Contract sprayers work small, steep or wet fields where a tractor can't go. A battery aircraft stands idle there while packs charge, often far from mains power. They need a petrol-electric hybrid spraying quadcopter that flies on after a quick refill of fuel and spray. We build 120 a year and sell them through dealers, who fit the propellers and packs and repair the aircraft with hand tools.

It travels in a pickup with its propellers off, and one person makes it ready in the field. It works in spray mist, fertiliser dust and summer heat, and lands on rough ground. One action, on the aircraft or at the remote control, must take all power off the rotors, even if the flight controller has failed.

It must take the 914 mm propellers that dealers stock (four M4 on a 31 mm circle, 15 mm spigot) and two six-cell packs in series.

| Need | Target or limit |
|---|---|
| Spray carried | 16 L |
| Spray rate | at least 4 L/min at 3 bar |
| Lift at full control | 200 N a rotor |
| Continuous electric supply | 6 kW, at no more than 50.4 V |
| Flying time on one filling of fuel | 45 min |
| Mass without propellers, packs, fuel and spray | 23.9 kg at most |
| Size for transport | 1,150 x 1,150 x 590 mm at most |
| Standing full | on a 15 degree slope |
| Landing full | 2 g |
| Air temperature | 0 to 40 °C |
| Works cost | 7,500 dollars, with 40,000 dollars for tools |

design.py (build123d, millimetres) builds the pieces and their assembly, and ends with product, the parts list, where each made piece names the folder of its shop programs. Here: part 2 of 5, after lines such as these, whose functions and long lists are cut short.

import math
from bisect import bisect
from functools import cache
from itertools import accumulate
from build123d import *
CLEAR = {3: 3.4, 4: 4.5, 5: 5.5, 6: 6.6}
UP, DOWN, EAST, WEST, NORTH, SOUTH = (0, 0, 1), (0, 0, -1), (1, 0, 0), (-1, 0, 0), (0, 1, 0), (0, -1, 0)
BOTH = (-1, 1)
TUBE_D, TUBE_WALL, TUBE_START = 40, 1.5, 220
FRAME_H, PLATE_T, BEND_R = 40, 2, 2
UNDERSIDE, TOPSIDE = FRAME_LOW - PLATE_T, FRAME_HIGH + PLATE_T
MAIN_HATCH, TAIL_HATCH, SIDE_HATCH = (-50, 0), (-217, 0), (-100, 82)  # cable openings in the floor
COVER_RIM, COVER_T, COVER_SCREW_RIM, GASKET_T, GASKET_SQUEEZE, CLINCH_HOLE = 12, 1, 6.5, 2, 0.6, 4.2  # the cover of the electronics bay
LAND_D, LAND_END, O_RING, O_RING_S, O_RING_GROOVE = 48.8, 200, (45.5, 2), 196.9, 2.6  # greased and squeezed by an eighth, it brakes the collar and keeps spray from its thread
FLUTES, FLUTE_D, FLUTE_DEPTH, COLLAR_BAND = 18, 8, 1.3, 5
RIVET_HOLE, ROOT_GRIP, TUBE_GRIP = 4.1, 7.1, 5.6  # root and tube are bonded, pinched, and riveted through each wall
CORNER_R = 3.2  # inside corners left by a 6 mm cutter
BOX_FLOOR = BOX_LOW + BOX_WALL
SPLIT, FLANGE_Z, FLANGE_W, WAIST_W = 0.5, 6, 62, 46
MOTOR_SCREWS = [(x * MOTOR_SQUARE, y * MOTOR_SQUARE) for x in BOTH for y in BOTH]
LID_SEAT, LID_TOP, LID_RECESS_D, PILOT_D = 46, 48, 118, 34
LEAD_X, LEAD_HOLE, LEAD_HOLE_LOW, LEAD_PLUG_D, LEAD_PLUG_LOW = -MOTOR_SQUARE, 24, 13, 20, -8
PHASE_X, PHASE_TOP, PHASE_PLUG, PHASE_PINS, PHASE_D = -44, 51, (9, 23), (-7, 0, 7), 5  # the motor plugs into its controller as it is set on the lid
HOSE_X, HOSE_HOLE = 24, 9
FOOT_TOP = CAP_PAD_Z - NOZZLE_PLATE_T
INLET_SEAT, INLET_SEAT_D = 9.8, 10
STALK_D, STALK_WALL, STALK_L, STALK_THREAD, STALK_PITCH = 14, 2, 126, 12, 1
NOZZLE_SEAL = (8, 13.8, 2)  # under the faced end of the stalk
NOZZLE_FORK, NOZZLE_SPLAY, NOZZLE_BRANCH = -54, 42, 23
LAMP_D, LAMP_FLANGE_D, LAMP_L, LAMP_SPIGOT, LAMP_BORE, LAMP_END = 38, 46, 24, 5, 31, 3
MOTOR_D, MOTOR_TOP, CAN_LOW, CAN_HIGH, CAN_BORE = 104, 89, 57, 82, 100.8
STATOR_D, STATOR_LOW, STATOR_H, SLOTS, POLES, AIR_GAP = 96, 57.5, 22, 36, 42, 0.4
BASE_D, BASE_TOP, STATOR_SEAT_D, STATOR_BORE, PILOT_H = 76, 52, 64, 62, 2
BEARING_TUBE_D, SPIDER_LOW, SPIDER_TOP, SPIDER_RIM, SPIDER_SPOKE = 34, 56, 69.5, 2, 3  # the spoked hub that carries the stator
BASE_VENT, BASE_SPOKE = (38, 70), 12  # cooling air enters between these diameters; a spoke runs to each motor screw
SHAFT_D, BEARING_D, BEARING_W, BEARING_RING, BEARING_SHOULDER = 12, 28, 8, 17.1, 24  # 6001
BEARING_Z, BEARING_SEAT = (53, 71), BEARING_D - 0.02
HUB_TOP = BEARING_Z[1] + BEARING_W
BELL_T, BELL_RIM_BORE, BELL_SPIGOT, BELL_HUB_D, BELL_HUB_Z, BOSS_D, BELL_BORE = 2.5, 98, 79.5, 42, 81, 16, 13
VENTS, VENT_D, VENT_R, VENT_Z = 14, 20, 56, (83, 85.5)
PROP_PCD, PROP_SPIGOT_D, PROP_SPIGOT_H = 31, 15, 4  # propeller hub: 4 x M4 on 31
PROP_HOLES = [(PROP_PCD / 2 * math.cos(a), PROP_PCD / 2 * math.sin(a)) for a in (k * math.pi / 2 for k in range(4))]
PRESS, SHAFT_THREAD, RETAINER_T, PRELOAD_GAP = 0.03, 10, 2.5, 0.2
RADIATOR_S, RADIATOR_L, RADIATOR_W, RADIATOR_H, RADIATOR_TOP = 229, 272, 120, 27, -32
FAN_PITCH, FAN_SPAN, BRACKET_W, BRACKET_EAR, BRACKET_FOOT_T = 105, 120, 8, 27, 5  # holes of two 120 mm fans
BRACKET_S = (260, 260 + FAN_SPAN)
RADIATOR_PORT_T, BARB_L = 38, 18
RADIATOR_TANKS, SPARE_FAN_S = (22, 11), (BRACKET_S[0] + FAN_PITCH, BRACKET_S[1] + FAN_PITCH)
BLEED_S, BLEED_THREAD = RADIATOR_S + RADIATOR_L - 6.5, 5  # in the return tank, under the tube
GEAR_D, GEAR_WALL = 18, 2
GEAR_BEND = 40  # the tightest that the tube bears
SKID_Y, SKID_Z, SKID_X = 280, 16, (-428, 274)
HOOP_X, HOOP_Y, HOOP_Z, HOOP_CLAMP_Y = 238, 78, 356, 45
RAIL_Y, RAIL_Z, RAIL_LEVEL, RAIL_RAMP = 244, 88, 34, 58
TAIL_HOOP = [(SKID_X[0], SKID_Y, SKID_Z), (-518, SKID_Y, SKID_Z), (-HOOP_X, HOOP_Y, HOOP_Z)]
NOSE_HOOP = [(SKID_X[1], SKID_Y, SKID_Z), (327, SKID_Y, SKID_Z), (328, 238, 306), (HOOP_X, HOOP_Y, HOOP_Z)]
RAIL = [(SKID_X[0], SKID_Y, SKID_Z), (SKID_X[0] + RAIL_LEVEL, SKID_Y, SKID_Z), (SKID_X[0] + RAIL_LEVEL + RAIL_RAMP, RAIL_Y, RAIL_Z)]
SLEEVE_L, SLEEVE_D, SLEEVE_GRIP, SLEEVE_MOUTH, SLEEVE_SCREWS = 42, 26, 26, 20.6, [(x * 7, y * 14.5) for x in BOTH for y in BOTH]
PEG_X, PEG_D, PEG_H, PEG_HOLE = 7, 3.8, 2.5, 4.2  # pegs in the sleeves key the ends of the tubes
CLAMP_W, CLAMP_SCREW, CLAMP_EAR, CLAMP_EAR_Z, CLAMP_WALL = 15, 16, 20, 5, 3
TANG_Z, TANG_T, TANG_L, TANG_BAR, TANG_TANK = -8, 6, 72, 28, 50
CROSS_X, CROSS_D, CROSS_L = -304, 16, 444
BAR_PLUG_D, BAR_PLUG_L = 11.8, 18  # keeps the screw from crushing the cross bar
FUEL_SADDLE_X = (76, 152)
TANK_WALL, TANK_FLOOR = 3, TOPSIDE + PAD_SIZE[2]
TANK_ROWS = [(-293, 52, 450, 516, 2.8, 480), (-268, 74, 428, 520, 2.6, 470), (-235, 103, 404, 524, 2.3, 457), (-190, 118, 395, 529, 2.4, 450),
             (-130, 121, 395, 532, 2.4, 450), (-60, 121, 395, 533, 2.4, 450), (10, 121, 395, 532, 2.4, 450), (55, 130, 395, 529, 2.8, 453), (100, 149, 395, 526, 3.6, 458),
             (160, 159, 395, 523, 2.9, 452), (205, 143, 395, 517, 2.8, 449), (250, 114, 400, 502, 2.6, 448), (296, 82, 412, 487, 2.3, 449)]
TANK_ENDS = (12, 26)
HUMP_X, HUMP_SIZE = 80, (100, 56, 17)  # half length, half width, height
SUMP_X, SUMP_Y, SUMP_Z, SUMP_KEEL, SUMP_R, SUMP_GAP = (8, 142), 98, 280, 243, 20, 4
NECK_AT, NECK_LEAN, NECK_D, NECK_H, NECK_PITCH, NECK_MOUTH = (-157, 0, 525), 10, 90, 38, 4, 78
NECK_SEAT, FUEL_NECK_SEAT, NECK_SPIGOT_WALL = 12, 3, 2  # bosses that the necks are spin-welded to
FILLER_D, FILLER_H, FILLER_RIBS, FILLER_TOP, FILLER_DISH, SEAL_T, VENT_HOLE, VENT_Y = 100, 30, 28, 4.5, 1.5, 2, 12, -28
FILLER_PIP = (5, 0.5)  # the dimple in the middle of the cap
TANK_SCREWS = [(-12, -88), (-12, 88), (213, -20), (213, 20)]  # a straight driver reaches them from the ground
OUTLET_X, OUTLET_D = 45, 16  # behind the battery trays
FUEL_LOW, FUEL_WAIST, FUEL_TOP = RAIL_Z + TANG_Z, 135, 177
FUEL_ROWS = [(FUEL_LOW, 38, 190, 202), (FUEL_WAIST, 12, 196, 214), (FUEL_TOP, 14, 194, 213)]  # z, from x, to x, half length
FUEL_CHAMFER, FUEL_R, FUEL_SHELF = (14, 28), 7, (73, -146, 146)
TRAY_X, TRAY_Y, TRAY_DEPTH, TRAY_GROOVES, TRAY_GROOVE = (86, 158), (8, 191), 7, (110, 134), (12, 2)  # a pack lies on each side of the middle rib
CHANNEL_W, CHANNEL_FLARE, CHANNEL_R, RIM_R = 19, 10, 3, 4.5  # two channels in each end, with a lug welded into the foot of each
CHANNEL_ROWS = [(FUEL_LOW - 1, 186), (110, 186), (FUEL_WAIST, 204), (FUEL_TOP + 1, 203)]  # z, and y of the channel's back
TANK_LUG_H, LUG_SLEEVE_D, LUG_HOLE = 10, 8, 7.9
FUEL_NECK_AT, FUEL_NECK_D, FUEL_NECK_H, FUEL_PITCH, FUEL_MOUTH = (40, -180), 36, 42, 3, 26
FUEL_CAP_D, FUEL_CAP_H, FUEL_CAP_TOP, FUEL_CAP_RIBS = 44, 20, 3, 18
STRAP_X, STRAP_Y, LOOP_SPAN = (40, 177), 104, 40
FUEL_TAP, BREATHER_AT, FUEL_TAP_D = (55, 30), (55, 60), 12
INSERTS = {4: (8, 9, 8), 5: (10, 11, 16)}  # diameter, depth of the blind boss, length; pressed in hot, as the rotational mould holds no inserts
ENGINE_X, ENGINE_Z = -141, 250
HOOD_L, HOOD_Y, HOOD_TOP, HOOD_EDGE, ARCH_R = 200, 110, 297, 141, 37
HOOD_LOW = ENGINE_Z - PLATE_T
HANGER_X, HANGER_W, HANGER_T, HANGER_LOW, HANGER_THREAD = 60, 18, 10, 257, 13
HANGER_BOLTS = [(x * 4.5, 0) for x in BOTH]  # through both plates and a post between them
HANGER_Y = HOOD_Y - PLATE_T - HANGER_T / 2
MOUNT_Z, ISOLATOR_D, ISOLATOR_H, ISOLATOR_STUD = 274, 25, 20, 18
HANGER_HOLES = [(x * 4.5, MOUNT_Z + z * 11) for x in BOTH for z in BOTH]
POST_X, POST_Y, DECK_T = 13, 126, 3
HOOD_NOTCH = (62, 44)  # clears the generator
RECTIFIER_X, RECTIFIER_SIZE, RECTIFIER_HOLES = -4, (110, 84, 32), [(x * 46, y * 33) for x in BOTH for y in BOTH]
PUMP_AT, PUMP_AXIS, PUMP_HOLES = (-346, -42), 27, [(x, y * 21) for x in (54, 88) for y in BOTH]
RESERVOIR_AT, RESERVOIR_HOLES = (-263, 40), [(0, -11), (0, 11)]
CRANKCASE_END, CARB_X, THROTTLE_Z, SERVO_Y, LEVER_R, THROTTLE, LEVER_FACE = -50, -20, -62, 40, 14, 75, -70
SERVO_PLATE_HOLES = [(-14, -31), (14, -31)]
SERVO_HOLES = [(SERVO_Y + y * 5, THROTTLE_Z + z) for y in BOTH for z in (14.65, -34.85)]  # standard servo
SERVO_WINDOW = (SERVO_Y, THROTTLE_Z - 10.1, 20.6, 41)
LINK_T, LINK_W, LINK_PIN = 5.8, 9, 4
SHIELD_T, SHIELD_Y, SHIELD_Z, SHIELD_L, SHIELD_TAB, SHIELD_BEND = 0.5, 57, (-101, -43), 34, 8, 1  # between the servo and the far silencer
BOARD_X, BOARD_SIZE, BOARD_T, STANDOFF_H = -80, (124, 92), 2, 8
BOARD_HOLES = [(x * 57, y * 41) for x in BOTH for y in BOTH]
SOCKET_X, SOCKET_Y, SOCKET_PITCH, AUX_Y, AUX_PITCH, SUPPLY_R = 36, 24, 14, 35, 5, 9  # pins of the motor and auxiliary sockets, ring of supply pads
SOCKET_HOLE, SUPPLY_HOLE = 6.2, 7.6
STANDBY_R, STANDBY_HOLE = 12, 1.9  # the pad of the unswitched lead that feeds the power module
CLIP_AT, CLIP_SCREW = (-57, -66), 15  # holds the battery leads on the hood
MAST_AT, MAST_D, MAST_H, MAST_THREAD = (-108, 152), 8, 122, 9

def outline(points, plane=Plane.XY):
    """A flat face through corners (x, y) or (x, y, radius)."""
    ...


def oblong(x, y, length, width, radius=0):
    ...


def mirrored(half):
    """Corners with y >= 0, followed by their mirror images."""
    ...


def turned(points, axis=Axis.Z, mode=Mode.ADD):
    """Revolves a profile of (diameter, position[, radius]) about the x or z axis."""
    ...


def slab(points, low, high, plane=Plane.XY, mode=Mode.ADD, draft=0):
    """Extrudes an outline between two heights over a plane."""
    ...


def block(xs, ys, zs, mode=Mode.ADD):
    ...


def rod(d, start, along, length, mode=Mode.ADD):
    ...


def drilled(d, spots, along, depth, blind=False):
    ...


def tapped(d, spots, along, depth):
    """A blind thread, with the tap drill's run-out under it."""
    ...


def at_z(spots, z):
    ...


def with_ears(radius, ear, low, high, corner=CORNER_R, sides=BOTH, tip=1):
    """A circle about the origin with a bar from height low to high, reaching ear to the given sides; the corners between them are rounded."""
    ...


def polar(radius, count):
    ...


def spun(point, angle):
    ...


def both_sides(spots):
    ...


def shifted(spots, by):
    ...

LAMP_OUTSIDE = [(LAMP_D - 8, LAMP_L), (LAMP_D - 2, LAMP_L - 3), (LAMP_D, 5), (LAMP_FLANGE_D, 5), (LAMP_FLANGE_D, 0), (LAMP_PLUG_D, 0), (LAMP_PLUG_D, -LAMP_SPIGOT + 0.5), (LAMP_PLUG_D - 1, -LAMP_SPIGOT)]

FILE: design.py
LAMP_INSIDE = [(LAMP_BORE, -LAMP_SPIGOT), (LAMP_BORE, 3), (25, 3), (25, LAMP_L - LAMP_END)]


def make_lamp_cover():
    with BuildPart() as cover:
        turned([(0, LAMP_L), *LAMP_OUTSIDE, *LAMP_INSIDE, (0, LAMP_L - LAMP_END)])
    return cover.part


# ---- Motor
BASE_UPPER = [(BEARING_TUBE_D - 1, HUB_TOP), (BEARING_TUBE_D, HUB_TOP - 0.5), (BEARING_TUBE_D, SPIDER_TOP), (STATOR_BORE - 1, SPIDER_TOP), (STATOR_BORE - 0.05, SPIDER_TOP - 0.5), (STATOR_BORE - 0.05, STATOR_LOW),
              (STATOR_SEAT_D, STATOR_LOW), (STATOR_SEAT_D, BASE_TOP), (BASE_D - 2, BASE_TOP), (BASE_D, BASE_TOP - 1), (BASE_D, LID_SEAT)]
BASE_LOWER = [(PILOT_D - 1, LID_SEAT - PILOT_H), (PILOT_D, LID_SEAT - PILOT_H + 0.5), (PILOT_D, LID_SEAT), (BASE_D, LID_SEAT)]
BASE_UPPER_BORE = [(BEARING_D + 0.8, HUB_TOP), (BEARING_SEAT, HUB_TOP - 0.4), (BEARING_SEAT, BEARING_Z[1]), (BEARING_SHOULDER, BEARING_Z[1])]
BASE_LOWER_BORE = [(BEARING_D + 1, LID_SEAT - PILOT_H), (BEARING_D + 1, BEARING_Z[0] - 1), (BEARING_SEAT, BEARING_Z[0]), (BEARING_SEAT, BEARING_Z[0] + BEARING_W), (BEARING_SHOULDER, BEARING_Z[0] + BEARING_W)]
SPIDER_WINDOWS, FLANGE_WINDOWS = (BEARING_TUBE_D + 1, STATOR_BORE - 2 * SPIDER_RIM, SPIDER_SPOKE), (*BASE_VENT, BASE_SPOKE)


def between_spokes(inner, outer, spoke):
    """The four windows between two diameters, parted by spokes on the diagonals."""
    with BuildSketch(mode=Mode.PRIVATE) as windows:
        Circle(outer / 2)
        Circle(inner / 2, mode=Mode.SUBTRACT)
        for side in BOTH:
            Rectangle(BASE_D, spoke, rotation=side * 45, mode=Mode.SUBTRACT)
        fillet(windows.vertices(), CORNER_R)
    return windows.sketch


def make_motor_base():
    with BuildPart() as base:
        turned([*BASE_UPPER, *BASE_LOWER[-2::-1], *BASE_LOWER_BORE, *BASE_UPPER_BORE[::-1]])
        turned([(BEARING_TUBE_D, BASE_TOP), (BASE_D, BASE_TOP), (BASE_D, SPIDER_LOW), (BEARING_TUBE_D, SPIDER_LOW)], mode=Mode.SUBTRACT)
        extrude(Plane.XY.offset(SPIDER_LOW) * between_spokes(*SPIDER_WINDOWS), amount=SPIDER_TOP - SPIDER_LOW, dir=UP, mode=Mode.SUBTRACT)
        extrude(Plane.XY.offset(LID_SEAT) * between_spokes(*FLANGE_WINDOWS), amount=BASE_TOP - LID_SEAT, dir=UP, mode=Mode.SUBTRACT)
        drilled(4, at_z(MOTOR_SCREWS, BASE_TOP), DOWN, BASE_TOP - LID_SEAT)
    return base.part


BELL_OUTSIDE = [(BOSS_D, HUB_TOP), (BOSS_D, BELL_SPIGOT), (CAN_BORE - 0.8, BELL_SPIGOT), (CAN_BORE - 0.04, BELL_SPIGOT + 0.4), (CAN_BORE - 0.04, CAN_HIGH), (MOTOR_D, CAN_HIGH), (MOTOR_D, MOTOR_TOP - 0.8), (MOTOR_D - 1.6, MOTOR_TOP)]


def make_motor_bell():
    with BuildPart() as bell:
        turned([(BELL_BORE, HUB_TOP), *BELL_OUTSIDE, (BELL_BORE, MOTOR_TOP)])
        turned([(BOSS_D, HUB_TOP), (BOSS_D, BELL_HUB_Z), (BELL_HUB_D, BELL_HUB_Z), (BELL_HUB_D, MOTOR_TOP - BELL_T), (BELL_RIM_BORE, MOTOR_TOP - BELL_T), (BELL_RIM_BORE, HUB_TOP)], mode=Mode.SUBTRACT)
        drilled(VENT_D, at_z(polar(VENT_R, VENTS), VENT_Z[0]), UP, VENT_Z[1] - VENT_Z[0])
        drilled(4, at_z(PROP_HOLES, MOTOR_TOP), DOWN, MOTOR_TOP - BELL_HUB_Z)
    return bell.part


def make_rotor_can():
    with BuildPart() as can:
        turned([(CAN_BORE, CAN_LOW), (MOTOR_D, CAN_LOW), (MOTOR_D, CAN_HIGH), (CAN_BORE, CAN_HIGH)])
    return can.part


SHAFT_END = BEARING_Z[0] + PRELOAD_GAP
SHAFT_OUTSIDE = [(SHAFT_D - 1, SHAFT_END), (SHAFT_D, SHAFT_END + 0.5), (SHAFT_D, HUB_TOP + 0.2), (BELL_BORE + PRESS, HUB_TOP + 0.8), (BELL_BORE + PRESS, MOTOR_TOP), (PROP_SPIGOT_D, MOTOR_TOP), (PROP_SPIGOT_D, MOTOR_TOP + PROP_SPIGOT_H - 0.5), (PROP_SPIGOT_D - 1, MOTOR_TOP + PROP_SPIGOT_H)]


def make_motor_shaft():
    with BuildPart() as shaft:
        turned([(0, SHAFT_END), *SHAFT_OUTSIDE, (0, MOTOR_TOP + PROP_SPIGOT_H)])
        tapped(5, [(0, 0, SHAFT_END)], UP, SHAFT_THREAD)
        tapped(6, [(0, 0, MOTOR_TOP + PROP_SPIGOT_H)], DOWN, SHAFT_THREAD)
    return shaft.part


def ring(bore, outside, height):
    with BuildPart() as part:
        turned([(bore, 0), (outside, 0), (outside, height), (bore, height)])
    return part.part


SPACER = (SHAFT_D + 0.2, BOSS_D, BEARING_Z[1] - BEARING_Z[0] - BEARING_W)  # faced to the measured distance of the base's shoulders
RETAINER = (CLEAR[5], BOSS_D, RETAINER_T)


def make_bearing_spacer():
    return ring(*SPACER)


def make_shaft_retainer():
    return ring(*RETAINER)


# ---- Clamps, all cut from plate: x along the tube, z up
def clamp_cap(bore, wall, screw, ear, width):
    with BuildPart() as cap:
        extrude(Plane.YZ.offset(-width / 2) * with_ears(bore / 2 + wall, ear, -1, CLAMP_EAR_Z, 2.2), amount=width, dir=EAST)
        block((-width, width), (-ear, ear), (-bore, SPLIT), Mode.SUBTRACT)
        rod(bore, (-width, 0, 0), EAST, 2 * width, Mode.SUBTRACT)
        drilled(CLEAR[4], [(0, y * screw, 0) for y in BOTH], UP, bore)
    return cap.part


def make_tube_cap():
    return clamp_cap(GEAR_D, CLAMP_WALL - 0.5, CLAMP_SCREW, CLAMP_EAR, CLAMP_W)


def make_radiator_cap():
    return clamp_cap(TUBE_D, CLAMP_WALL - 0.5, BRACKET_EAR, BRACKET_EAR + 4.5, BRACKET_W)


BRACKET_SEAT = RADIATOR_TOP + BRACKET_FOOT_T


def make_radiator_bracket():
    half = [(BRACKET_EAR + 4.5, -SPLIT), (BRACKET_EAR + 4.5, -5, 2), (FAN_PITCH / 2 - 6, BRACKET_SEAT, CORNER_R), (FAN_PITCH / 2 + 5, BRACKET_SEAT, 1), (FAN_PITCH / 2 + 5, RADIATOR_TOP), (FAN_PITCH / 2 - 9, RADIATOR_TOP, 2),
            (BRACKET_EAR - 1, -7.5, CORNER_R), (11, -24, 16)]
    with BuildPart() as bracket:
        slab(half + [(-p[0], *p[1:]) for p in half[::-1]], -BRACKET_W / 2, BRACKET_W / 2, Plane.YZ)
        rod(TUBE_D, (-BRACKET_W, 0, 0), EAST, 2 * BRACKET_W, Mode.SUBTRACT)
        drilled(4, [(0, y * BRACKET_EAR, 0) for y in BOTH], DOWN, 14)
        drilled(CLEAR[4], [(0, y * FAN_PITCH / 2, BRACKET_SEAT) for y in BOTH], DOWN, BRACKET_FOOT_T)
    return bracket.part


def make_hoop_saddle():
    with BuildPart() as saddle:
        slab(oblong(0, (SPLIT + UNDERSIDE - HOOP_Z) / 2, 2 * CLAMP_EAR, UNDERSIDE - HOOP_Z - SPLIT), -CLAMP_W / 2, CLAMP_W / 2, Plane.YZ)
        rod(GEAR_D, (-CLAMP_W, 0, 0), EAST, 2 * CLAMP_W, Mode.SUBTRACT)
        drilled(CLEAR[4], [(0, y * CLAMP_SCREW, 0) for y in BOTH], UP, GEAR_D)
    return saddle.part


def make_rail_saddle():
    low = TANG_Z - TANG_T
    with BuildPart() as saddle:
        slab([(-CLAMP_EAR, -SPLIT), (-CLAMP_EAR, low + 5), (-CLAMP_EAR + 9, low), (TANG_L, low, 1), (TANG_L, TANG_Z, 1), (CLAMP_EAR, TANG_Z, 2.2), (CLAMP_EAR, -SPLIT)], -CLAMP_W / 2, CLAMP_W / 2, Plane.YZ)
        rod(GEAR_D, (-CLAMP_W, 0, 0), EAST, 2 * CLAMP_W, Mode.SUBTRACT)
        drilled(4, [(0, -CLAMP_SCREW, 0), (0, CLAMP_SCREW, 0), (0, TANG_BAR + 3, 0)], DOWN, -low)
        drilled(CLEAR[5], [(0, TANG_TANK, 0)], DOWN, -low)
    return saddle.part


def make_rail_tie():  # takes the spread of the legs off the fuel tank
    with BuildPart() as tie:
        with BuildSketch():
            SlotCenterToCenter(2 * (RAIL_Y - TANG_TANK), CLAMP_W + 2, rotation=90)
        extrude(amount=PLATE_T)
        drilled(CLEAR[5], [(0, y * (RAIL_Y - TANG_TANK), 0) for y in BOTH], UP, PLATE_T)
    return tie.part


# ---- Landing gear
def hoop_corners(half):
    return half + [(x, -y, z) for x, y, z in half[::-1]]


RAIL_CORNERS = RAIL + [(sum(SKID_X) - x, y, z) for x, y, z in RAIL[::-1]]


def peg_holes(corners):
    """Where the drill enters, over each end of a bent tube."""
    return [tuple(Vector(end) + (Vector(on) - Vector(end)).normalized() * PEG_X + Vector(UP) * GEAR_D / 2) for end, on in (corners[:2], corners[:-3:-1])]


def bent_tube(corners, radius):
    with BuildPart() as tube:
        with BuildLine() as path:
            FilletPolyline(*corners, radius=radius)
        with BuildSketch(Plane(corners[0], z_dir=Vector(corners[1]) - Vector(corners[0]))):
            Circle(GEAR_D / 2)
            Circle(GEAR_D / 2 - GEAR_WALL, mode=Mode.SUBTRACT)
        sweep(path=path.wire())
        drilled(PEG_HOLE, peg_holes(corners), DOWN, GEAR_D)
    return tube.part


def make_tail_hoop():
    return bent_tube(hoop_corners(TAIL_HOOP), GEAR_BEND)


def make_nose_hoop():
    return bent_tube(hoop_corners(NOSE_HOOP), GEAR_BEND)


def make_rail():
    return bent_tube(RAIL_CORNERS, GEAR_BEND)


CROSS_SCREW_Y = RAIL_Y - TANG_BAR - 3


def make_cross_bar():
    with BuildPart() as bar:
        rod(CROSS_D, (0, -CROSS_L / 2, 0), NORTH, CROSS_L)
        rod(CROSS_D - 2 * GEAR_WALL, (0, -CROSS_L / 2, 0), NORTH, CROSS_L, Mode.SUBTRACT)
        drilled(CLEAR[4], [(0, y * CROSS_SCREW_Y, CROSS_D / 2) for y in BOTH], DOWN, CROSS_D)
    return bar.part


def make_bar_plug():
    with BuildPart() as plug:
        rod(BAR_PLUG_D, (0, -BAR_PLUG_L / 2, 0), NORTH, BAR_PLUG_L)
        drilled(CLEAR[4], [(0, 0, BAR_PLUG_D / 2)], DOWN, BAR_PLUG_D)
    return plug.part


def sleeve_bore():
    """Grips the ends of two tubes and flares where they bend away."""
    half = [(0, SLEEVE_L / 2), (SLEEVE_MOUTH, SLEEVE_L / 2), (GEAR_D, SLEEVE_GRIP / 2)]
    with BuildPart() as bore:
        turned(half + [(d, -x) for d, x in half[::-1]], Axis.X)
        drilled(PEG_D, [(x * PEG_X, 0, GEAR_D / 2 - PEG_H) for x in BOTH], UP, GEAR_D)
    return bore.part


def make_skid_shell():
    """Half of the ribbed sleeve that joins a hoop to a rail and stands on the ground."""
    end, rib, bore = SLEEVE_L / 2, 2 * SKID_Z, sleeve_bore()
    half = [(0, end), (SLEEVE_MOUTH, end), (SLEEVE_D, end - 0.5), (SLEEVE_D, end - 3), (rib, end - 4), (rib, end - 6.5), (SLEEVE_D, end - 7.5), (SLEEVE_D, 2), (rib, 1)]
    with BuildPart() as shell:
        turned(half + [(d, -x) for d, x in half[::-1]], Axis.X)
        slab(oblong(0, 0, 24, 37, 4), SPLIT, CLAMP_EAR_Z, draft=1.5)
        block((-SLEEVE_L, SLEEVE_L), (-SLEEVE_L, SLEEVE_L), (-SLEEVE_L, SPLIT), Mode.SUBTRACT)
        add(bore, mode=Mode.SUBTRACT)
        drilled(CLEAR[3], at_z(SLEEVE_SCREWS, 0), UP, CLAMP_EAR_Z)
        drilled(7.6, at_z(SLEEVE_SCREWS, CLAMP_EAR_Z), UP, SKID_Z)
    return shell.part


def make_antenna_mast():
    with BuildPart() as mast:
        rod(MAST_D, (0, 0, 0), UP, MAST_H)
        tapped(4, [(0, 0, 0)], UP, MAST_THREAD)
    return mast.part


# ---- Spray tank
def hump(x, y):
    """The swelling on the tank's back."""
    return HUMP_SIZE[2] * max(0, 1 - math.hypot((x - HUMP_X) / HUMP_SIZE[0], y / HUMP_SIZE[1]) ** 3) ** 2

def section(x, half, low, high, power, mid):
    """The tank's outline across x: a superellipse above its widest line and a fuller one below."""
    edges = []
    for rise, n, steps in ((high - mid, power, 24), (low - mid, 3.5, 12)):
        turns = [k * math.pi / 400 for k in range(401)]
        fine = [Vector(x, half * math.copysign(abs(math.cos(t)) ** (2 / n), math.cos(t)), mid + rise * (abs(math.sin(t)) ** (2 / n) if 0 < k < 400 else 0)) for k, t in enumerate(turns)]
        fine = [p + Vector(0, 0, hump(x, p.Y) * (rise > 0)) for p in fine]
        run = [0, *accumulate((b - a).length for a, b in zip(fine, fine[1:]))]
        spots = [(bisect(run, s := run[-1] * k / steps) - 1, s) for k in range(1, steps)]
        points = [fine[0], *(fine[i] + (fine[i + 1] - fine[i]) * ((s - run[i]) / (run[i + 1] - run[i])) for i, s in spots), fine[-1]]
        edges.append(Edge.make_spline(points, [Vector(0, 0, way * rise).normalized() * (run[-1] / steps) for way in (1, -1)], parameters=list(range(steps + 1)), scale=False))
    return Wire(edges)


def domed(row, depth):
    """Rows that close the end of the tank over depth."""
    x, half, low, high, power, mid = row
    return [(x + depth * (1 - math.sqrt(1 - f * f)), half * f, mid + (low - mid) * f, mid + (high - mid) * f, power, mid) for f in (0.2, 0.3, 0.4, 0.5, 0.6, 0.7, 0.8, 0.9)]


def even(rows, count=52):
    """Rows at even steps, on curves that pass through the given ones and never overshoot them."""
    steps = [math.hypot(b[0] - a[0], max(abs(v - u) for u, v in zip(a[1:4], b[1:4]))) for a, b in zip(rows, rows[1:])]
    rates = [[(v - u) / h for u, v in zip(a, b)] for a, b, h in zip(rows, rows[1:], steps)]
    slopes = [rates[0], *([2 * p * q / (p + q) if p * q > 0 else 0 for p, q in zip(a, b)] for a, b in zip(rates, rates[1:])), rates[-1]]
    out = []
    for i in range(count):
        s, k = i * sum(steps) / (count - 1), 0
        while k < len(steps) - 1 and s > steps[k]:
            s, k = s - steps[k], k + 1
        t, h = s / steps[k], steps[k]
        out.append([(1 + 2 * t) * (1 - t) ** 2 * a + t * (1 - t) ** 2 * h * p + t * t * (3 - 2 * t) * b + t * t * (t - 1) * h * q for a, b, p, q in zip(rows[k], rows[k + 1], slopes[k], slopes[k + 1])])
    return out


@cache
def tank_rows():
    return even(domed(TANK_ROWS[0], TANK_ENDS[0]) + TANK_ROWS[1:-1] + domed(TANK_ROWS[-1], -TANK_ENDS[1])[::-1])


def tank_loft(inset):
    """The sculpted body, or the same moved inward along its own normals."""
    outer = Solid.make_loft([section(*row) for row in tank_rows()])
    if not inset:
        return outer
    halves = sorted((f for f in outer.faces() if f.geom_type != GeomType.PLANE), key=lambda f: -f.center().Z)
    across_is_u = abs(halves[0].position_at(0, 0.5).X - halves[0].position_at(1, 0.5).X) < 1
    wires, count = [], len(tank_rows())
    for k in range(count):
        rims = []
        for face in halves:
            spots = [(j / 24, k / (count - 1)) if across_is_u else (k / (count - 1), j / 24) for j in range(25)]
            rims.append(sorted((face.position_at(*uv) - face.normal_at(*uv) * inset for uv in spots), key=lambda p: math.atan2(abs(p.Z - tank_rows()[k][5]), p.Y)))
        points = rims[0] + rims[1][-2:0:-1]
        if k in (0, count - 1):
            points = [Vector(tank_rows()[k][0] + (inset if k == 0 else -inset), p.Y, p.Z) for p in points]
        wires.append(Wire([Edge.make_spline(points, periodic=True, parameters=list(range(len(points) + 1)))]))
    return Solid.make_loft(wires)


def sump(inset):
    """The well that hangs through the frame, with a keel that drains it."""
    half = SUMP_Y - inset
    drop = inset * math.hypot(1, (SUMP_Z - SUMP_KEEL) / SUMP_Y)
    edge = SUMP_KEEL + drop + (SUMP_Z - SUMP_KEEL) * half / SUMP_Y
    with BuildPart() as well:
        slab([(-half, TANK_FLOOR + 25), (-half, edge), (0, SUMP_KEEL + drop), (half, edge), (half, TANK_FLOOR + 25)], SUMP_X[0] + inset, SUMP_X[1] - inset, Plane.YZ)
        block((SUMP_X[0], SUMP_X[1]), (-SUMP_Y, SUMP_Y), (0, SUMP_KEEL + 7 + inset), Mode.SUBTRACT)
        fillet([e for e in well.edges() if e.center().Z < TANK_FLOOR], SUMP_R - inset)
    return well.part


SUMP_BOTTOM = SUMP_KEEL + 7
NECK = Pos(*NECK_AT) * Rot(0, -NECK_LEAN, 0)


def neck_boss(d, height, flare, inset):
    """A flat seat that flares at 45 degrees into the wall under it."""
    slip, foot = inset * math.tan(math.pi / 8), d / 2 + flare - inset
    return Solid.revolve(outline([(0, height - flare - 8), (foot, height - flare - 8), (foot, height - flare - slip), (d / 2 - slip, height - inset), (0, height - inset)], Plane.XZ), 360, Axis.Z)


def insert_seats(d, spots, along, inset):
    """The wall closes over each insert, so that no hole leads into the tank."""
    across, depth, _ = INSERTS[d]
    root = [(across / 2 + 2.5 * inset, 0), (across / 2 + inset, 1.5 * inset)] if inset else [(across / 2, 0)]
    seat = Solid.revolve(outline([(0, 0), *root, (across / 2 + inset, depth + inset, 1 + inset), (0, depth + inset)], Plane.XZ), 360, Axis.Z)
    add([Plane(spot, z_dir=along) * seat for spot in spots], mode=Mode.SUBTRACT)


def threaded_neck(d, height, mouth):
    spigot = mouth + 2 * NECK_SPIGOT_WALL - 0.1
    with BuildPart() as neck:
        turned([(mouth, height), (d, height), (d, 0), (spigot, 0), (spigot, -TANK_WALL), (mouth, -TANK_WALL)])
    return neck.part


def make_filler_neck():
    return threaded_neck(NECK_D, NECK_H - NECK_SEAT, NECK_MOUTH)


def make_fuel_neck():
    return threaded_neck(FUEL_NECK_D, FUEL_NECK_H - FUEL_NECK_SEAT, FUEL_MOUTH)


@cache
def spray_tank_body(inset):
    body, well = tank_loft(inset), sump(inset)
    with BuildPart() as tank:
        add(body)
        block((-400, 400), (-200, 200), (TANK_FLOOR - 100, TANK_FLOOR + inset), Mode.SUBTRACT)
        add(well)
        rim = [e for e in tank.edges() if abs(e.center().Z - TANK_FLOOR - inset) < 1e-3 and e.geom_type in (GeomType.LINE, GeomType.CIRCLE)]
        fillet(rim, 3 + inset)
        add(NECK * neck_boss(NECK_D, NECK_SEAT, 26, inset))
        insert_seats(5, at_z(TANK_SCREWS, TANK_FLOOR), UP, inset)
    return tank.part


def make_spray_tank():
    outside, room = spray_tank_body(0), spray_tank_body(TANK_WALL)
    with BuildPart() as tank:
        add(outside)
        add(room, mode=Mode.SUBTRACT)
        add(NECK * Solid.make_cylinder(NECK_MOUTH / 2 + NECK_SPIGOT_WALL, 8, Plane.XY.offset(NECK_SEAT - 6)), mode=Mode.SUBTRACT)
        drilled(OUTLET_D, [(OUTLET_X, 0, SUMP_BOTTOM - 1)], UP, TANK_WALL + 3)
    return tank.part


def cap_profile(d, height, top, thread):
    """Outside and inside of a screw cap, from its open end; the inside ends in a relief for the threading tool."""
    outside = [(d - 1.6, 0), (d, 0.8), (d, height - 1.5), (d - 3, height)]
    return outside, [(thread, 0), (thread, height - top - 6), (thread + 0.6, height - top - 6), (thread + 0.6, height - top)]


def screw_cap(d, height, top, thread, ribs):
    outside, inside = cap_profile(d, height, top, thread)
    with BuildPart() as cap:
        turned([*outside, (0, height), (0, height - top), *inside[::-1]])
        drilled(FLUTE_D, at_z(polar(d / 2 + FLUTE_D / 2 - 1, ribs), 3), UP, height)
    return cap.part


def make_filler_cap():
    blank = screw_cap(FILLER_D, FILLER_H, FILLER_TOP, NECK_D, FILLER_RIBS)
    with BuildPart() as cap:
        add(blank)
        rod(FILLER_D - 14, (0, 0, FILLER_H), DOWN, FILLER_DISH, Mode.SUBTRACT)
        drilled(FILLER_PIP[0], [(0, 0, FILLER_H - FILLER_DISH)], DOWN, FILLER_PIP[1])
        drilled(VENT_HOLE, [(0, VENT_Y, FILLER_H)], DOWN, FILLER_TOP)
    return cap.part


def make_fuel_cap():
    return screw_cap(FUEL_CAP_D, FUEL_CAP_H, FUEL_CAP_TOP, FUEL_NECK_D, FUEL_CAP_RIBS)


FILLER_SEAL, FUEL_SEAL, SEAL_SQUEEZE = (NECK_MOUTH, NECK_D + 1.2, SEAL_T), (FUEL_MOUTH, FUEL_NECK_D + 1.2, SEAL_T), 0.3


def make_filler_seal():
    return ring(*FILLER_SEAL)


def make_fuel_seal():
    return ring(*FUEL_SEAL)


# ---- Fuel tank
FUEL_FEET = [(x, y * (RAIL_Y - TANG_TANK)) for x in FUEL_SADDLE_X for y in BOTH]
STRAP_LOOPS = [(x, y * STRAP_Y) for y in BOTH for x in STRAP_X]
STRAP_NUTS = [(x, y + end * LOOP_SPAN / 2) for x, y in STRAP_LOOPS for end in BOTH]
FUEL_NECK = (*FUEL_NECK_AT, FUEL_SHELF[2])


def channel_plan(depth, grow=0):
    """A channel in the tank's end, from its back at y = 0 outward."""
    flare = math.radians(CHANNEL_FLARE)
    half = lambda y: CHANNEL_W / 2 + grow / math.cos(flare) + y * math.tan(flare)
    return [(-half(-grow), -grow, CHANNEL_R + grow), (half(-grow), -grow, CHANNEL_R + grow), (half(depth), depth), (-half(depth), depth)]


def channel_section(z, back, grow):
    """The channel with its rims, which round out into the tank's end."""
    (z0, *_, y0), (z1, *_, y1) = FUEL_ROWS[z > FUEL_WAIST:][:2]
    *floor, (x, y), _ = channel_plan(y0 + (y1 - y0) * (z - z0) / (z1 - z0) - back - grow - 1.2, grow)
    return [*floor, (x, y, RIM_R - grow), (x + 8, y + 3), (-x - 8, y + 3), (-x, y, RIM_R - grow)]


def channel(grow):
    slip = grow * math.tan(math.atan2(CHANNEL_ROWS[2][1] - CHANNEL_ROWS[1][1], CHANNEL_ROWS[2][0] - CHANNEL_ROWS[1][0]) / 2)
    return Solid.make_loft([outline(channel_section(z, y, grow), Plane((0, y, z + slip))).outer_wire() for z, y in CHANNEL_ROWS], ruled=True)


def rounded_box(xs, ys, zs, radius, grow, taper=0):
    """A cutter with round edges, whose sides lean out toward its top."""
    plans = [outline(oblong(sum(xs) / 2, sum(ys) / 2, xs[1] - xs[0] + 2 * (grow + out), ys[1] - ys[0] + 2 * (grow + out)), Plane.XY.offset(z)).outer_wire() for z, out in ((zs[0] - grow, 0), (zs[1], taper))]
    box = Solid.make_loft(plans, ruled=True)
    return box.fillet(radius + grow, [e for e in box.edges() if e.center().Z < zs[1] - 1e-3])


@cache
def fuel_tank_body(inset):
    dx, dy = FUEL_CHAMFER
    plans = [outline(mirrored([(x1, y - dy), (x1 - dx, y), (x0 + dx, y), (x0, y - dy)]), Plane.XY.offset(z)).outer_wire() for z, x0, x1, y in FUEL_ROWS]
    rough = Solid.make_loft(plans, ruled=True)
    shelf = rounded_box((-50, FUEL_SHELF[0]), (-300, FUEL_SHELF[1]), (FUEL_SHELF[2], FUEL_TOP + 20), 3, inset, 2)
    floor, (width, depth) = FUEL_TOP - TRAY_DEPTH, TRAY_GROOVE
    tray = rounded_box(TRAY_X, TRAY_Y, (floor, FUEL_TOP + 20), 2, inset, 1)
    hollows = [*[channel(inset).translate((x, 0, 0)) for x in FUEL_SADDLE_X],
               *[rounded_box((x - width / 2, x + width / 2), (TRAY_Y[0] + 12, TRAY_Y[1] - 12), (floor - depth, FUEL_TOP), 4, inset) for x in TRAY_GROOVES]]
    with BuildPart() as tank:
        block((-50, 250), (-250, 250), (0, 250))
        for face in rough.faces():
            split(bisect_by=Plane(face.center() - face.normal_at() * inset, z_dir=face.normal_at()), keep=Keep.BOTTOM)
        fillet([e for e in tank.edges() if abs(e.center().Z - FUEL_WAIST) > 4 and abs(e.tangent_at().Z) < 0.01], FUEL_R - inset)
        for hollow, radius in ((shelf, FUEL_R - 1), (tray, RIM_R), (tray.mirror(Plane.XZ), RIM_R)):
            walls = tank.part.shell()
            add(hollow, mode=Mode.SUBTRACT)
            fillet([e for e in tank.edges() if max(shell.distance_to(e @ 0.5) for shell in (walls, hollow.shell())) < 1e-3], radius - inset)
        for hollow in hollows:
            add([hollow, hollow.mirror(Plane.XZ)], mode=Mode.SUBTRACT)
        insert_seats(4, at_z(STRAP_NUTS, FUEL_TOP), DOWN, inset)
        add(neck_boss(FUEL_NECK_D, FUEL_NECK_SEAT, 4, inset).translate(FUEL_NECK))
    return tank.part


def make_fuel_tank():
    outside, room = fuel_tank_body(0), fuel_tank_body(TANK_WALL)
    with BuildPart() as tank:
        add(outside)
        add(room, mode=Mode.SUBTRACT)
        drilled(FUEL_MOUTH + 2 * NECK_SPIGOT_WALL, [(*FUEL_NECK_AT, FUEL_SHELF[2] + FUEL_NECK_SEAT)], DOWN, TANK_WALL + 1)
        drilled(FUEL_TAP_D, at_z([FUEL_TAP, BREATHER_AT], FUEL_TOP), DOWN, TANK_WALL + 1)
    return tank.part


LUG_HOLE_Y = RAIL_Y - TANG_TANK - CHANNEL_ROWS[0][1]


def make_tank_lug():
    with BuildPart() as lug:
        slab(channel_plan(FUEL_ROWS[0][3] - CHANNEL_ROWS[0][1]), 0, TANK_LUG_H)
        drilled(LUG_HOLE, [(0, LUG_HOLE_Y, 0)], UP, TANK_LUG_H)
    return lug.part


# ---- Engine cradle: x from the engine's middle
HOOD_SECTION = [(HOOD_EDGE, HOOD_LOW), (HOOD_EDGE, ENGINE_Z), (HOOD_Y, ENGINE_Z, BEND_R), (HOOD_Y, HOOD_TOP, BEND_R + PLATE_T)], [(HOOD_Y - PLATE_T, HOOD_TOP - PLATE_T, BEND_R), (HOOD_Y - PLATE_T, HOOD_LOW, BEND_R + PLATE_T)]
POSTS = [(x * HANGER_X + i * POST_X, y * POST_Y) for x in BOTH for y in BOTH for i in BOTH]
HANGER_SLOT = (HANGER_W + 1, HANGER_Y - HANGER_T / 2 - 1, HOOD_TOP - 5)  # width, inner end, lower end
HOOD_CHAMFER, ARCH_Z = 14, ENGINE_Z + BEND_R
CLIP_HOLE = (CLIP_AT[0] - CLIP_SCREW - ENGINE_X, CLIP_AT[1])


def make_cradle_hood():
    outer, inner = HOOD_SECTION
    flip = lambda points: [(-p[0], *p[1:]) for p in points[::-1]]
    with BuildPart() as hood:
        slab(outer + flip(outer) + flip(inner) + inner, -HOOD_L / 2, HOOD_L / 2, Plane.YZ)
        slab(mirrored([(HOOD_L / 2, HOOD_EDGE - HOOD_CHAMFER), (HOOD_L / 2 - HOOD_CHAMFER, HOOD_EDGE), (HOOD_CHAMFER - HOOD_L / 2, HOOD_EDGE), (-HOOD_L / 2, HOOD_EDGE - HOOD_CHAMFER)]), HOOD_LOW, HOOD_TOP, mode=Mode.INTERSECT)
        slab([(-ARCH_R, HOOD_LOW - 1), (ARCH_R, HOOD_LOW - 1), (ARCH_R, ARCH_Z + ARCH_R, ARCH_R), (-ARCH_R, ARCH_Z + ARCH_R, ARCH_R)], -HOOD_EDGE, HOOD_EDGE, Plane.XZ, Mode.SUBTRACT)
        slab(oblong(HOOD_L / 2, 0, HOOD_L - 2 * HOOD_NOTCH[0], 2 * HOOD_NOTCH[1], 8), HOOD_TOP - PLATE_T, HOOD_TOP, mode=Mode.SUBTRACT)
        for x in BOTH:
            for y in BOTH:
                block((x * HANGER_X - HANGER_SLOT[0] / 2, x * HANGER_X + HANGER_SLOT[0] / 2), (y * HANGER_SLOT[1], y * HOOD_EDGE), (HANGER_SLOT[2], HOOD_TOP), Mode.SUBTRACT)
                drilled(CLEAR[3], [(x * HANGER_X + dx, y * HOOD_Y, z) for dx, z in HANGER_HOLES], (0, -y, 0), PLATE_T)
                drilled(CLEAR[6], [(x * HANGER_X, y * HOOD_Y, MOUNT_Z)], (0, -y, 0), PLATE_T)
        drilled(CLEAR[4], at_z(POSTS, HOOD_LOW), UP, PLATE_T)
        drilled(CLEAR[4], at_z(shifted(RECTIFIER_HOLES, (RECTIFIER_X, 0)), HOOD_TOP), DOWN, PLATE_T)
        drilled(CLEAR[5], [(*CLIP_HOLE, HOOD_TOP)], DOWN, PLATE_T)
    return hood.part


def make_hanger():
    with BuildPart() as hanger:
        block((-HANGER_W / 2, HANGER_W / 2), (-HANGER_T / 2, HANGER_T / 2), (HANGER_LOW, UNDERSIDE))
        tapped(4, at_z(HANGER_BOLTS, UNDERSIDE), DOWN, HANGER_THREAD)
        drilled(3, [(x, HANGER_T / 2, z) for x, z in HANGER_HOLES], SOUTH, HANGER_T)
        drilled(CLEAR[6], [(0, HANGER_T / 2, MOUNT_Z)], SOUTH, HANGER_T)
    return hanger.part


def make_hanger_post():
    with BuildPart() as post:
        block((-HANGER_W / 2, HANGER_W / 2), (-HANGER_T / 2, HANGER_T / 2), (0, FRAME_H))
        drilled(CLEAR[4], at_z(HANGER_BOLTS, 0), UP, FRAME_H)
    return post.part


DECK_NEAR = [(-ARCH_R, HOOD_EDGE + 2, 3), (HOOD_CHAMFER - HOOD_L / 2, HOOD_EDGE + 2, 3), (-HOOD_L / 2 - 14, HOOD_EDGE - 26, 5), (-HOOD_L / 2 - 14, 72, 6)]
DECK_CUT = [(-92, 24, 8), (-78, 40, 8), (-78, HOOD_Y - 4, 8), (-ARCH_R, HOOD_Y - 4, 3)]  # round the engine
DECK_PLAN = [*DECK_NEAR, (-146, 62, 8), (-146, -10, 6), (-162, -12, 6), (-162, -72, 6), *[(x, -y, r) for x, y, r in DECK_NEAR[::-1] + DECK_CUT[::-1]], *DECK_CUT]
DECK_HOLES = [p for p in POSTS if p[0] < 0] + shifted(shifted(PUMP_HOLES, PUMP_AT) + shifted(RESERVOIR_HOLES, RESERVOIR_AT), (-ENGINE_X, 0))


def make_pump_deck():
    with BuildPart() as deck:
        slab(DECK_PLAN, 0, DECK_T)
        drilled(CLEAR[4], at_z(DECK_HOLES, 0), UP, DECK_T)
    return deck.part


SERVO_PLATE_PLAN = [(-22, -25, 4), (SERVO_Y + 16, -25, 8), (SERVO_Y + 16, THROTTLE_Z - 41, 4), (SERVO_Y - 16, THROTTLE_Z - 41, 4), (SERVO_Y - 16, -42, 6), (-22, -42, 4)]


def make_servo_plate():
    with BuildPart() as plate:
        slab(SERVO_PLATE_PLAN, 0, PLATE_T)
        slab(oblong(*SERVO_WINDOW), 0, PLATE_T, mode=Mode.SUBTRACT)
        drilled(CLEAR[4], at_z(SERVO_PLATE_HOLES, 0), UP, PLATE_T)
        drilled(CLEAR[3], at_z(SERVO_HOLES, 0), UP, PLATE_T)
    return plate.part


SHIELD_HOLES, SHIELD_TOE = SERVO_HOLES[2:], SERVO_Y
SHIELD_NOTCH = ((SHIELD_TOE, SERVO_Y + 11), (SHIELD_Z[0] + SHIELD_TAB, SHIELD_Z[1] - SHIELD_TAB))


def make_heat_shield():
    outside = SHIELD_Y + SHIELD_T
    with BuildPart() as shield:
        slab([(SHIELD_TOE, 0), (outside, 0, SHIELD_BEND + SHIELD_T), (outside, SHIELD_L), (SHIELD_Y, SHIELD_L), (SHIELD_Y, SHIELD_T, SHIELD_BEND), (SHIELD_TOE, SHIELD_T)], -SHIELD_Z[1], -SHIELD_Z[0], Plane.XZ)
        block(*SHIELD_NOTCH, (0, SHIELD_T), Mode.SUBTRACT)
        drilled(CLEAR[3], at_z(SHIELD_HOLES, 0), UP, SHIELD_T)
    return shield.part


def make_throttle_link():
    with BuildPart() as link:
        with BuildSketch():
            SlotCenterToCenter(SERVO_Y, LINK_W)
        extrude(amount=LINK_T)
        drilled(LINK_PIN + 0.1, [(x * SERVO_Y / 2, 0, 0) for x in BOTH], UP, LINK_T)
    return link.part


SUPPLY_PADS = shifted([spun((SUPPLY_R, 0), angle) for angle in (60, 180, 300)], MAIN_HATCH)  # plus from the contactor, generator minus, pack minus
STANDBY_PAD = shifted([spun((STANDBY_R, 0), 240)], MAIN_HATCH)[0]  # plus from the fuse box, ahead of the contactor


def make_distribution_board():
    with BuildPart() as board:
        slab(oblong(0, 0, *BOARD_SIZE, 3), 0, BOARD_T)
        drilled(3.2, at_z(BOARD_HOLES, 0), UP, BOARD_T)
        drilled(SUPPLY_HOLE, at_z(shifted(SUPPLY_PADS, (-BOARD_X, 0)), 0), UP, BOARD_T)
        drilled(STANDBY_HOLE, [(STANDBY_PAD[0] - BOARD_X, STANDBY_PAD[1], 0)], UP, BOARD_T)
        drilled(SOCKET_HOLE, [(x * SOCKET_X + pin * SOCKET_PITCH / 2, y * SOCKET_Y, 0) for x in BOTH for y in BOTH for pin in BOTH], UP, BOARD_T)
        drilled(1.9, [(pin * AUX_PITCH / 2, y * AUX_Y, 0) for y in BOTH for pin in BOTH], UP, BOARD_T)
    return board.part


# ---- Standard parts
CAP_HEAD, BUTTON_HEAD = {3: (5.5, 3, 2.5), 4: (7, 4, 3), 5: (8.5, 5, 4)}, {3: (5.7, 1.65, 2), 4: (7.6, 2.2, 2.5), 5: (9.5, 2.75, 3), 6: (10.5, 3.3, 4)}  # across, high, key
NUT = {3: (5.5, 2.4), 4: (7, 3.2), 5: (8, 4.7), 6: (10, 3), 12: (18, 6)}  # across flats, high
WASHER, NYLON_RING = {3: (3.2, 7, 0.5), 4: (4.3, 9, 0.8), 5: (5.3, 10, 1), 6: (6.4, 12, 0.5)}, {3: 4, 4: 5, 5: 6.2}  # bore, outside, thickness (M6: a wave washer, pressed flat); height of a lock nut


def hexagon(flats, low, high, mode=Mode.ADD):
    slab(polar(flats / math.sqrt(3), 6), low, high, mode=mode)


def shank(d, length):
    return [(0, -length), (0.78 * d, -length), (d, 0.12 * d - length), (d, 0)]


@cache
def cap_screw(d, length):
    head, high, key = CAP_HEAD[d]
    with BuildPart() as screw:
        turned([*shank(d, length), (head, 0), (head, 0.9 * high), (0.9 * head, high), (0, high)])
        hexagon(key, 0.45 * high, high, Mode.SUBTRACT)
    return screw.part


@cache
def button_screw(d, length):
    head, high, key = BUTTON_HEAD[d]
    with BuildPart() as screw:
        turned([*shank(d, length), (head, 0), (head, 0.15 * high), (0.8 * head, 0.7 * high, 0.5 * d), (1.25 * key, high), (0, high)])
        hexagon(key, 0.4 * high, high, Mode.SUBTRACT)
    return screw.part


def make_tapping_screw():
    with BuildPart() as screw:
        turned([(0, -9.5), (0.6, -9.5), (2.9, -7.2), (2.9, 0), (5.5, 0), (5.5, 1.4), (3.6, 2.4), (0, 2.4)])
        for length, width in ((3, 0.6), (0.6, 3)):
            slab(oblong(0, 0, length, width), 1.2, 2.4, mode=Mode.SUBTRACT)
    return screw.part


def shoulder_screw(d, length, thread, thread_l, head, high):
    with BuildPart() as screw:
        turned([*shank(thread, thread_l), (d, 0), (d, length), (head, length), (head, length + high - 0.4), (head - 0.8, length + high), (0, length + high)])
        hexagon(d / 2, length + high / 2, length + high, Mode.SUBTRACT)
    return screw.part


@cache
def nut(d, kind="plain"):
    flats, high = NUT[d]
    with BuildPart() as part:
        hexagon(flats, 0, high)
        if kind == "lock":
            turned([(0, high), (flats - 0.4, high), (flats - 1.4, NYLON_RING[d]), (0, NYLON_RING[d])])
        if kind == "dome":
            turned([(0, high), (flats - 0.4, high), (flats - 0.4, 2 * d, flats / 2 - 0.3), (0, 2 * d)])
        drilled(d, [(0, 0, 0)], UP, 1.2 * d if kind == "dome" else 2 * d)
    return part.part


def make_o_ring():
    with BuildPart() as seal:
        Torus(sum(O_RING) / 2, O_RING[1] / 2)
    return seal.part


def standoff(d, length, depth):
    with BuildPart() as part:
        hexagon(NUT[d][0], 0, length)
        drilled(d, [(0, 0, 0)], UP, depth)
        drilled(d, [(0, 0, length)], DOWN, depth)
    return part.part


def tank_insert(d):
    """Its outer face lies on z = 0; those of the spray tank stand proud as its feet."""
    across, _, length = INSERTS[d]
    with BuildPart() as part:  # without the barbs and the knurl that anchor it
        turned([(d, 0), (across, 0), (across, length - 0.5), (across - 1, length), (d, length)])
    return part.part


def blind_rivet(grip):
    with BuildPart() as rivet:
        turned([(0, 0.5), (2.4, 0.5), (2.4, 1.7), (5.4, 1.4), (8.4, 0.6), (8.4, 0), (RIVET_HOLE, 0), (RIVET_HOLE, -grip), (5.8, -grip - 0.2), (5.8, -grip - 2), (4, -grip - 4), (0, -grip - 4)])
    return rivet.part


def dowel(d, length, end):
    with BuildPart() as pin:
        turned([(0, 0), (d - end / 2, 0), (d, end), (d, length - end), (d - end / 2, length), (0, length)])
    return pin.part


def make_clinch_nut():
    with BuildPart() as part:
        turned([(3, -0.9), (CLINCH_HOLE, -0.9), (CLINCH_HOLE, 0), (6.3, 0), (6.3, 1.5), (3, 1.5)])
    return part.part


def grommet(hole, bore, flange, lip):
    with BuildPart() as part:
        edge, top = 0.4 * lip, PLATE_T + lip
        turned([(bore, -lip, edge / 2), (flange, -lip, edge), (flange, 0, edge), (hole, 0), (hole, PLATE_T), (flange, PLATE_T, edge), (flange, top, edge), (bore, top, edge / 2)])
    return part.part


def case(length, width, height, radius=3):
    with BuildPart() as part:
        slab(oblong(0, 0, length, width, radius), 0, height)
        chamfer(part.faces().sort_by(Axis.Z)[-1].edges(), 1)
    return part.part


def barb(root, along, length, d):
    """The stub that a hose is pushed on, with the clip that grips it."""
    rod(d - 2, root, along, length)
    rod(d + 1.5, Vector(root) + Vector(along).normalized() * (length - 4), along, 4)


# ---- Bought parts of an arm
COIL_R, COIL_END, TOOTH_W, TOOTH_TIP, YOKE_T = (34, 46), 3.5, 3.6, 1.2, 2.5
ESC, PHASE_PIN_L = ((-64, 32), (-17, 17), (BOX_FLOOR, BOX_FLOOR + 13)), 8
ELBOW_AXIS, ELBOW_REACH = HOSE_X - INLET_SEAT, 21


@cache
def make_stator_core():
    flank = lambda r, w: (math.sqrt(r * r - w * w), w)
    neck, tip = STATOR_D / 2 - TOOTH_TIP, STATOR_D / 2
    tooth = [flank(STATOR_BORE / 2 + YOKE_T, TOOTH_W / 2), flank(neck, TOOTH_W / 2), flank(tip, TOOTH_W - 0.3)]
    with BuildPart() as core:
        slab([spun(p, 360 * k / SLOTS) for k in range(SLOTS) for p in [(x, -y) for x, y in tooth] + tooth[::-1]], STATOR_LOW, STATOR_LOW + STATOR_H)
        drilled(STATOR_BORE, [(0, 0, STATOR_LOW)], UP, STATOR_H)
    return core.part


def make_stator_winding():
    core, half = make_stator_core(), 180 / SLOTS - 0.5
    coil = [spun((COIL_R[0], 0), -half), spun((COIL_R[1], 0), -half), spun((COIL_R[1], 0), half), spun((COIL_R[0], 0), half)]
    with BuildPart() as winding:
        slab([spun(p, 360 * k / SLOTS) for k in range(SLOTS) for p in coil], STATOR_LOW - COIL_END, STATOR_LOW + STATOR_H + COIL_END)
        drilled(2 * COIL_R[0] - 2, [(0, 0, 0)], UP, MOTOR_TOP)
        add(core, mode=Mode.SUBTRACT)
    return winding.part


def make_magnet_ring():
    with BuildPart() as magnets:
        turned([(STATOR_D + 2 * AIR_GAP, STATOR_LOW), (CAN_BORE - 0.05, STATOR_LOW), (CAN_BORE - 0.05, STATOR_LOW + STATOR_H), (STATOR_D + 2 * AIR_GAP, STATOR_LOW + STATOR_H)])
        drilled(1.4, at_z(polar(STATOR_D / 2 + AIR_GAP + 0.3, POLES), STATOR_LOW), UP, STATOR_H)
    return magnets.part


def make_speed_controller():
    with BuildPart() as unit:
        block(*ESC)
        fillet(unit.edges().filter_by(Axis.Z), 3)
        drilled(PHASE_D, [(PHASE_X, y, ESC[2][1]) for y in PHASE_PINS], DOWN, PHASE_PIN_L + 1)
    return unit.part


def make_phase_plug():
    with BuildPart() as plug:
        slab(oblong(PHASE_X, 0, *PHASE_PLUG, 3), ESC[2][1], PHASE_TOP)
        for y in PHASE_PINS:
            rod(PHASE_D, (PHASE_X, y, ESC[2][1]), DOWN, PHASE_PIN_L)
        chamfer(plug.edges().group_by(Axis.Z)[0], 1)
    return plug.part


def make_controller_plug():
    """The keyed socket under the speed controller, with the harness's angled plug in it."""
    with BuildPart() as plug:
        turned([(0, LEAD_PLUG_LOW), (LEAD_PLUG_D, LEAD_PLUG_LOW, 1), (LEAD_PLUG_D, 19), (LEAD_PLUG_D - 2, 19), (LEAD_PLUG_D - 2, BOX_FLOOR), (0, BOX_FLOOR)])
    return plug.part


def make_lead_sleeve():
    """Lines the holes in tube and housing where the plug rises to the speed controller."""
    low, d, bore = LEAD_HOLE_LOW, LEAD_HOLE + 0.4, LEAD_PLUG_D + 1
    with BuildPart() as sleeve:
        turned([(bore, low), (LEAD_HOLE - 0.6, low), (d, low + 1), (d, BOX_FLOOR), (bore, BOX_FLOOR)])
    return sleeve.part


def make_hose_bush():
    """Lines the holes in tube, cap and plate where the hose leaves the arm."""
    top, d = TUBE_WALL - TUBE_D / 2, HOSE_HOLE + 0.4
    with BuildPart() as bush:
        turned([(6.4, top), (HOSE_HOLE - 0.6, top), (d, top - 1), (d, FOOT_TOP), (11.6, FOOT_TOP), (11.6, FOOT_TOP - 1.5), (6.4, FOOT_TOP - 1.5)])
    return bush.part


def make_position_lamp():
    with BuildPart() as lamp:
        turned([(0, 1), (LAMP_BORE - 0.2, 1), (LAMP_BORE - 0.2, 3), (12, 3), (12, 10, 5), (0, 10)])
    return lamp.part


def make_hose_elbow():
    with BuildPart() as body:
        hexagon(8, 0, 4)
        turned([(0, -4), (5, -4), (5, 4), (10, 4), (10, ELBOW_AXIS + 4), (0, ELBOW_AXIS + 4)])
        rod(12.8, (-6.4, 0, ELBOW_AXIS), EAST, ELBOW_REACH + 3.9)
        drilled(8, [(ELBOW_REACH - 2.5, 0, ELBOW_AXIS)], WEST, 4)
        drilled(6, [(ELBOW_REACH, 0, ELBOW_AXIS)], WEST, 17)
        drilled(2.5, [(0, 0, -4)], UP, ELBOW_AXIS + 5)
        drilled(2.5, [(4, 0, ELBOW_AXIS)], WEST, 4.5)
    return body.part


def release_collar(hose):
    with BuildPart() as collar:
        turned([(hose, -4), (hose + 2, -4), (hose + 2, 0), (hose + 5, 0), (hose + 5, 2.5), (hose, 2.5)])
    return collar.part


BRANCHES = [(0, side * math.sin(math.radians(NOZZLE_SPLAY)), -math.cos(math.radians(NOZZLE_SPLAY))) for side in BOTH]
BRANCH_D, BRANCH_THREAD, NOZZLE_SOCKET = 14, 7, STALK_THREAD + NOZZLE_SEAL[2] - SEAL_SQUEEZE

def make_nozzle_body():
    drip_stop = [(0, 0), (0, 7.5), (12, 7.5), (12, 12.5), (24, 12.5), (25, 7), (33, 7), (33, 0)]
    with BuildPart() as body:
        turned([(0, 0), (19, 0), (21, -2), (21, -14), (17, -16), (17, -36), (27, -38), (27, -48), (17, -50), (17, NOZZLE_FORK - 4), (0, NOZZLE_FORK - 4)])
        add(Solid.revolve(outline(drip_stop), 360, Axis.X).translate((0, 0, -25)))
        for branch in BRANCHES:
            rod(BRANCH_D, (0, 0, NOZZLE_FORK), branch, NOZZLE_BRANCH + BRANCH_THREAD)
        for branch in BRANCHES:
            drilled(5, [(0, 0, NOZZLE_FORK)], branch, NOZZLE_BRANCH + BRANCH_THREAD)
        drilled(STALK_D, [(0, 0, 0)], DOWN, NOZZLE_SOCKET)
        drilled(6, [(0, 0, 0)], DOWN, 1 - NOZZLE_FORK)
    return body.part


def make_nozzle_cap():
    with BuildPart() as cap:
        turned([(BRANCH_D, 0), (28, 0), (28, 11), (20, 16), (8, 16), (7, 20), (1.5, 20), (1.5, BRANCH_THREAD), (BRANCH_D, BRANCH_THREAD)])
        for side in BOTH:
            slab([(side * 9, 0), (side * 19.5, 1, 1.5), (side * 19.5, 9, 2), (side * 9, 14)], -1.5, 1.5, Plane.YZ)
        drilled(3, at_z([p for p in polar(14.7, 10) if abs(p[0]) > 5], 0), UP, 13)
    return cap.part


RADIATOR_HOLES = [(s, t * FAN_PITCH / 2) for s in BRACKET_S for t in BOTH]
RADIATOR_PORT_Z = RADIATOR_TOP - RADIATOR_H / 2


def make_radiator():
    low, end = RADIATOR_TOP - RADIATOR_H, RADIATOR_S + RADIATOR_L
    core = (RADIATOR_S + RADIATOR_TANKS[0], end - RADIATOR_TANKS[1])
    with BuildPart() as radiator:
        block((RADIATOR_S, end), (-RADIATOR_W / 2, RADIATOR_W / 2), (low, RADIATOR_TOP))
        chamfer(radiator.edges().filter_by(Axis.Y), 2)
        for z in (low, RADIATOR_TOP - 4):
            block(core, (-47, 47), (z, z + 4), Mode.SUBTRACT)
        add([Solid.make_box(RADIATOR_L - 35, 5, RADIATOR_H, Plane((RADIATOR_S + 23, 7.8 * k - 45.4, low))) for k in range(12)], mode=Mode.SUBTRACT)  # between the flat tubes
        for side in BOTH:
            block(core, (side * (RADIATOR_W / 2 - 1), side * RADIATOR_W), (low, RADIATOR_TOP), Mode.SUBTRACT)  # the end tanks stand out from the side plates
            for start, stop in zip(BRACKET_S, SPARE_FAN_S):  # the rim is cut back between the tabs of the fan screws
                slab(oblong((start + stop) / 2, side * 48, FAN_PITCH - 12, 14, 3), RADIATOR_TOP - 4, RADIATOR_TOP, mode=Mode.SUBTRACT)
        drilled(4, at_z(RADIATOR_HOLES + both_sides([(s, FAN_PITCH / 2) for s in SPARE_FAN_S]), RADIATOR_TOP), DOWN, 7)
        drilled(5, [(BLEED_S, 0, RADIATOR_TOP)], DOWN, BLEED_THREAD + 2)
        for side in BOTH:
            barb((RADIATOR_S, side * RADIATOR_PORT_T, RADIATOR_PORT_Z), WEST, BARB_L, 10)
    return radiator.part


def make_bleed_screw():
    with BuildPart() as screw:
        turned([*shank(5, BLEED_THREAD), (9, 0), (9, 1), (0, 1)])
        hexagon(7, 1, 5)
    return screw.part


# ---- Engine and generator, about the crankshaft's middle
CRANK_D, CASE_R, BARREL_R, HEAD_R, HEAD_Y = 20, 40, 29, 31, (112, 136)
GENERATOR_X, GENERATOR_D, ARMATURE_D = (70, 104, 118), 110, 68
BOSS_Y, BOSS_Z = HANGER_Y - HANGER_T / 2 - ISOLATOR_H, MOUNT_Z - ENGINE_Z
JACKET_Y, JACKET_X, JACKET_TOP, JACKET_LOW, JACKET_Z = 124, -43, 40, -44, (-30, -16)  # the engine has 5 mm to swing on its mounts
BYPASS_PORT, DRAIN_PORT = ((-36, -128, -22), (0.5, -0.65, -0.55), 15, 10), ((JACKET_X, -JACKET_Y, -23), WEST, 16, 8)
SILENCER_AT, CARB_LOW = (86, -68), -84
LEAD_EYE = (62, -30)  # x and z of the eye that carries the near spark lead, ahead of the silencers
LEVER_T = 4
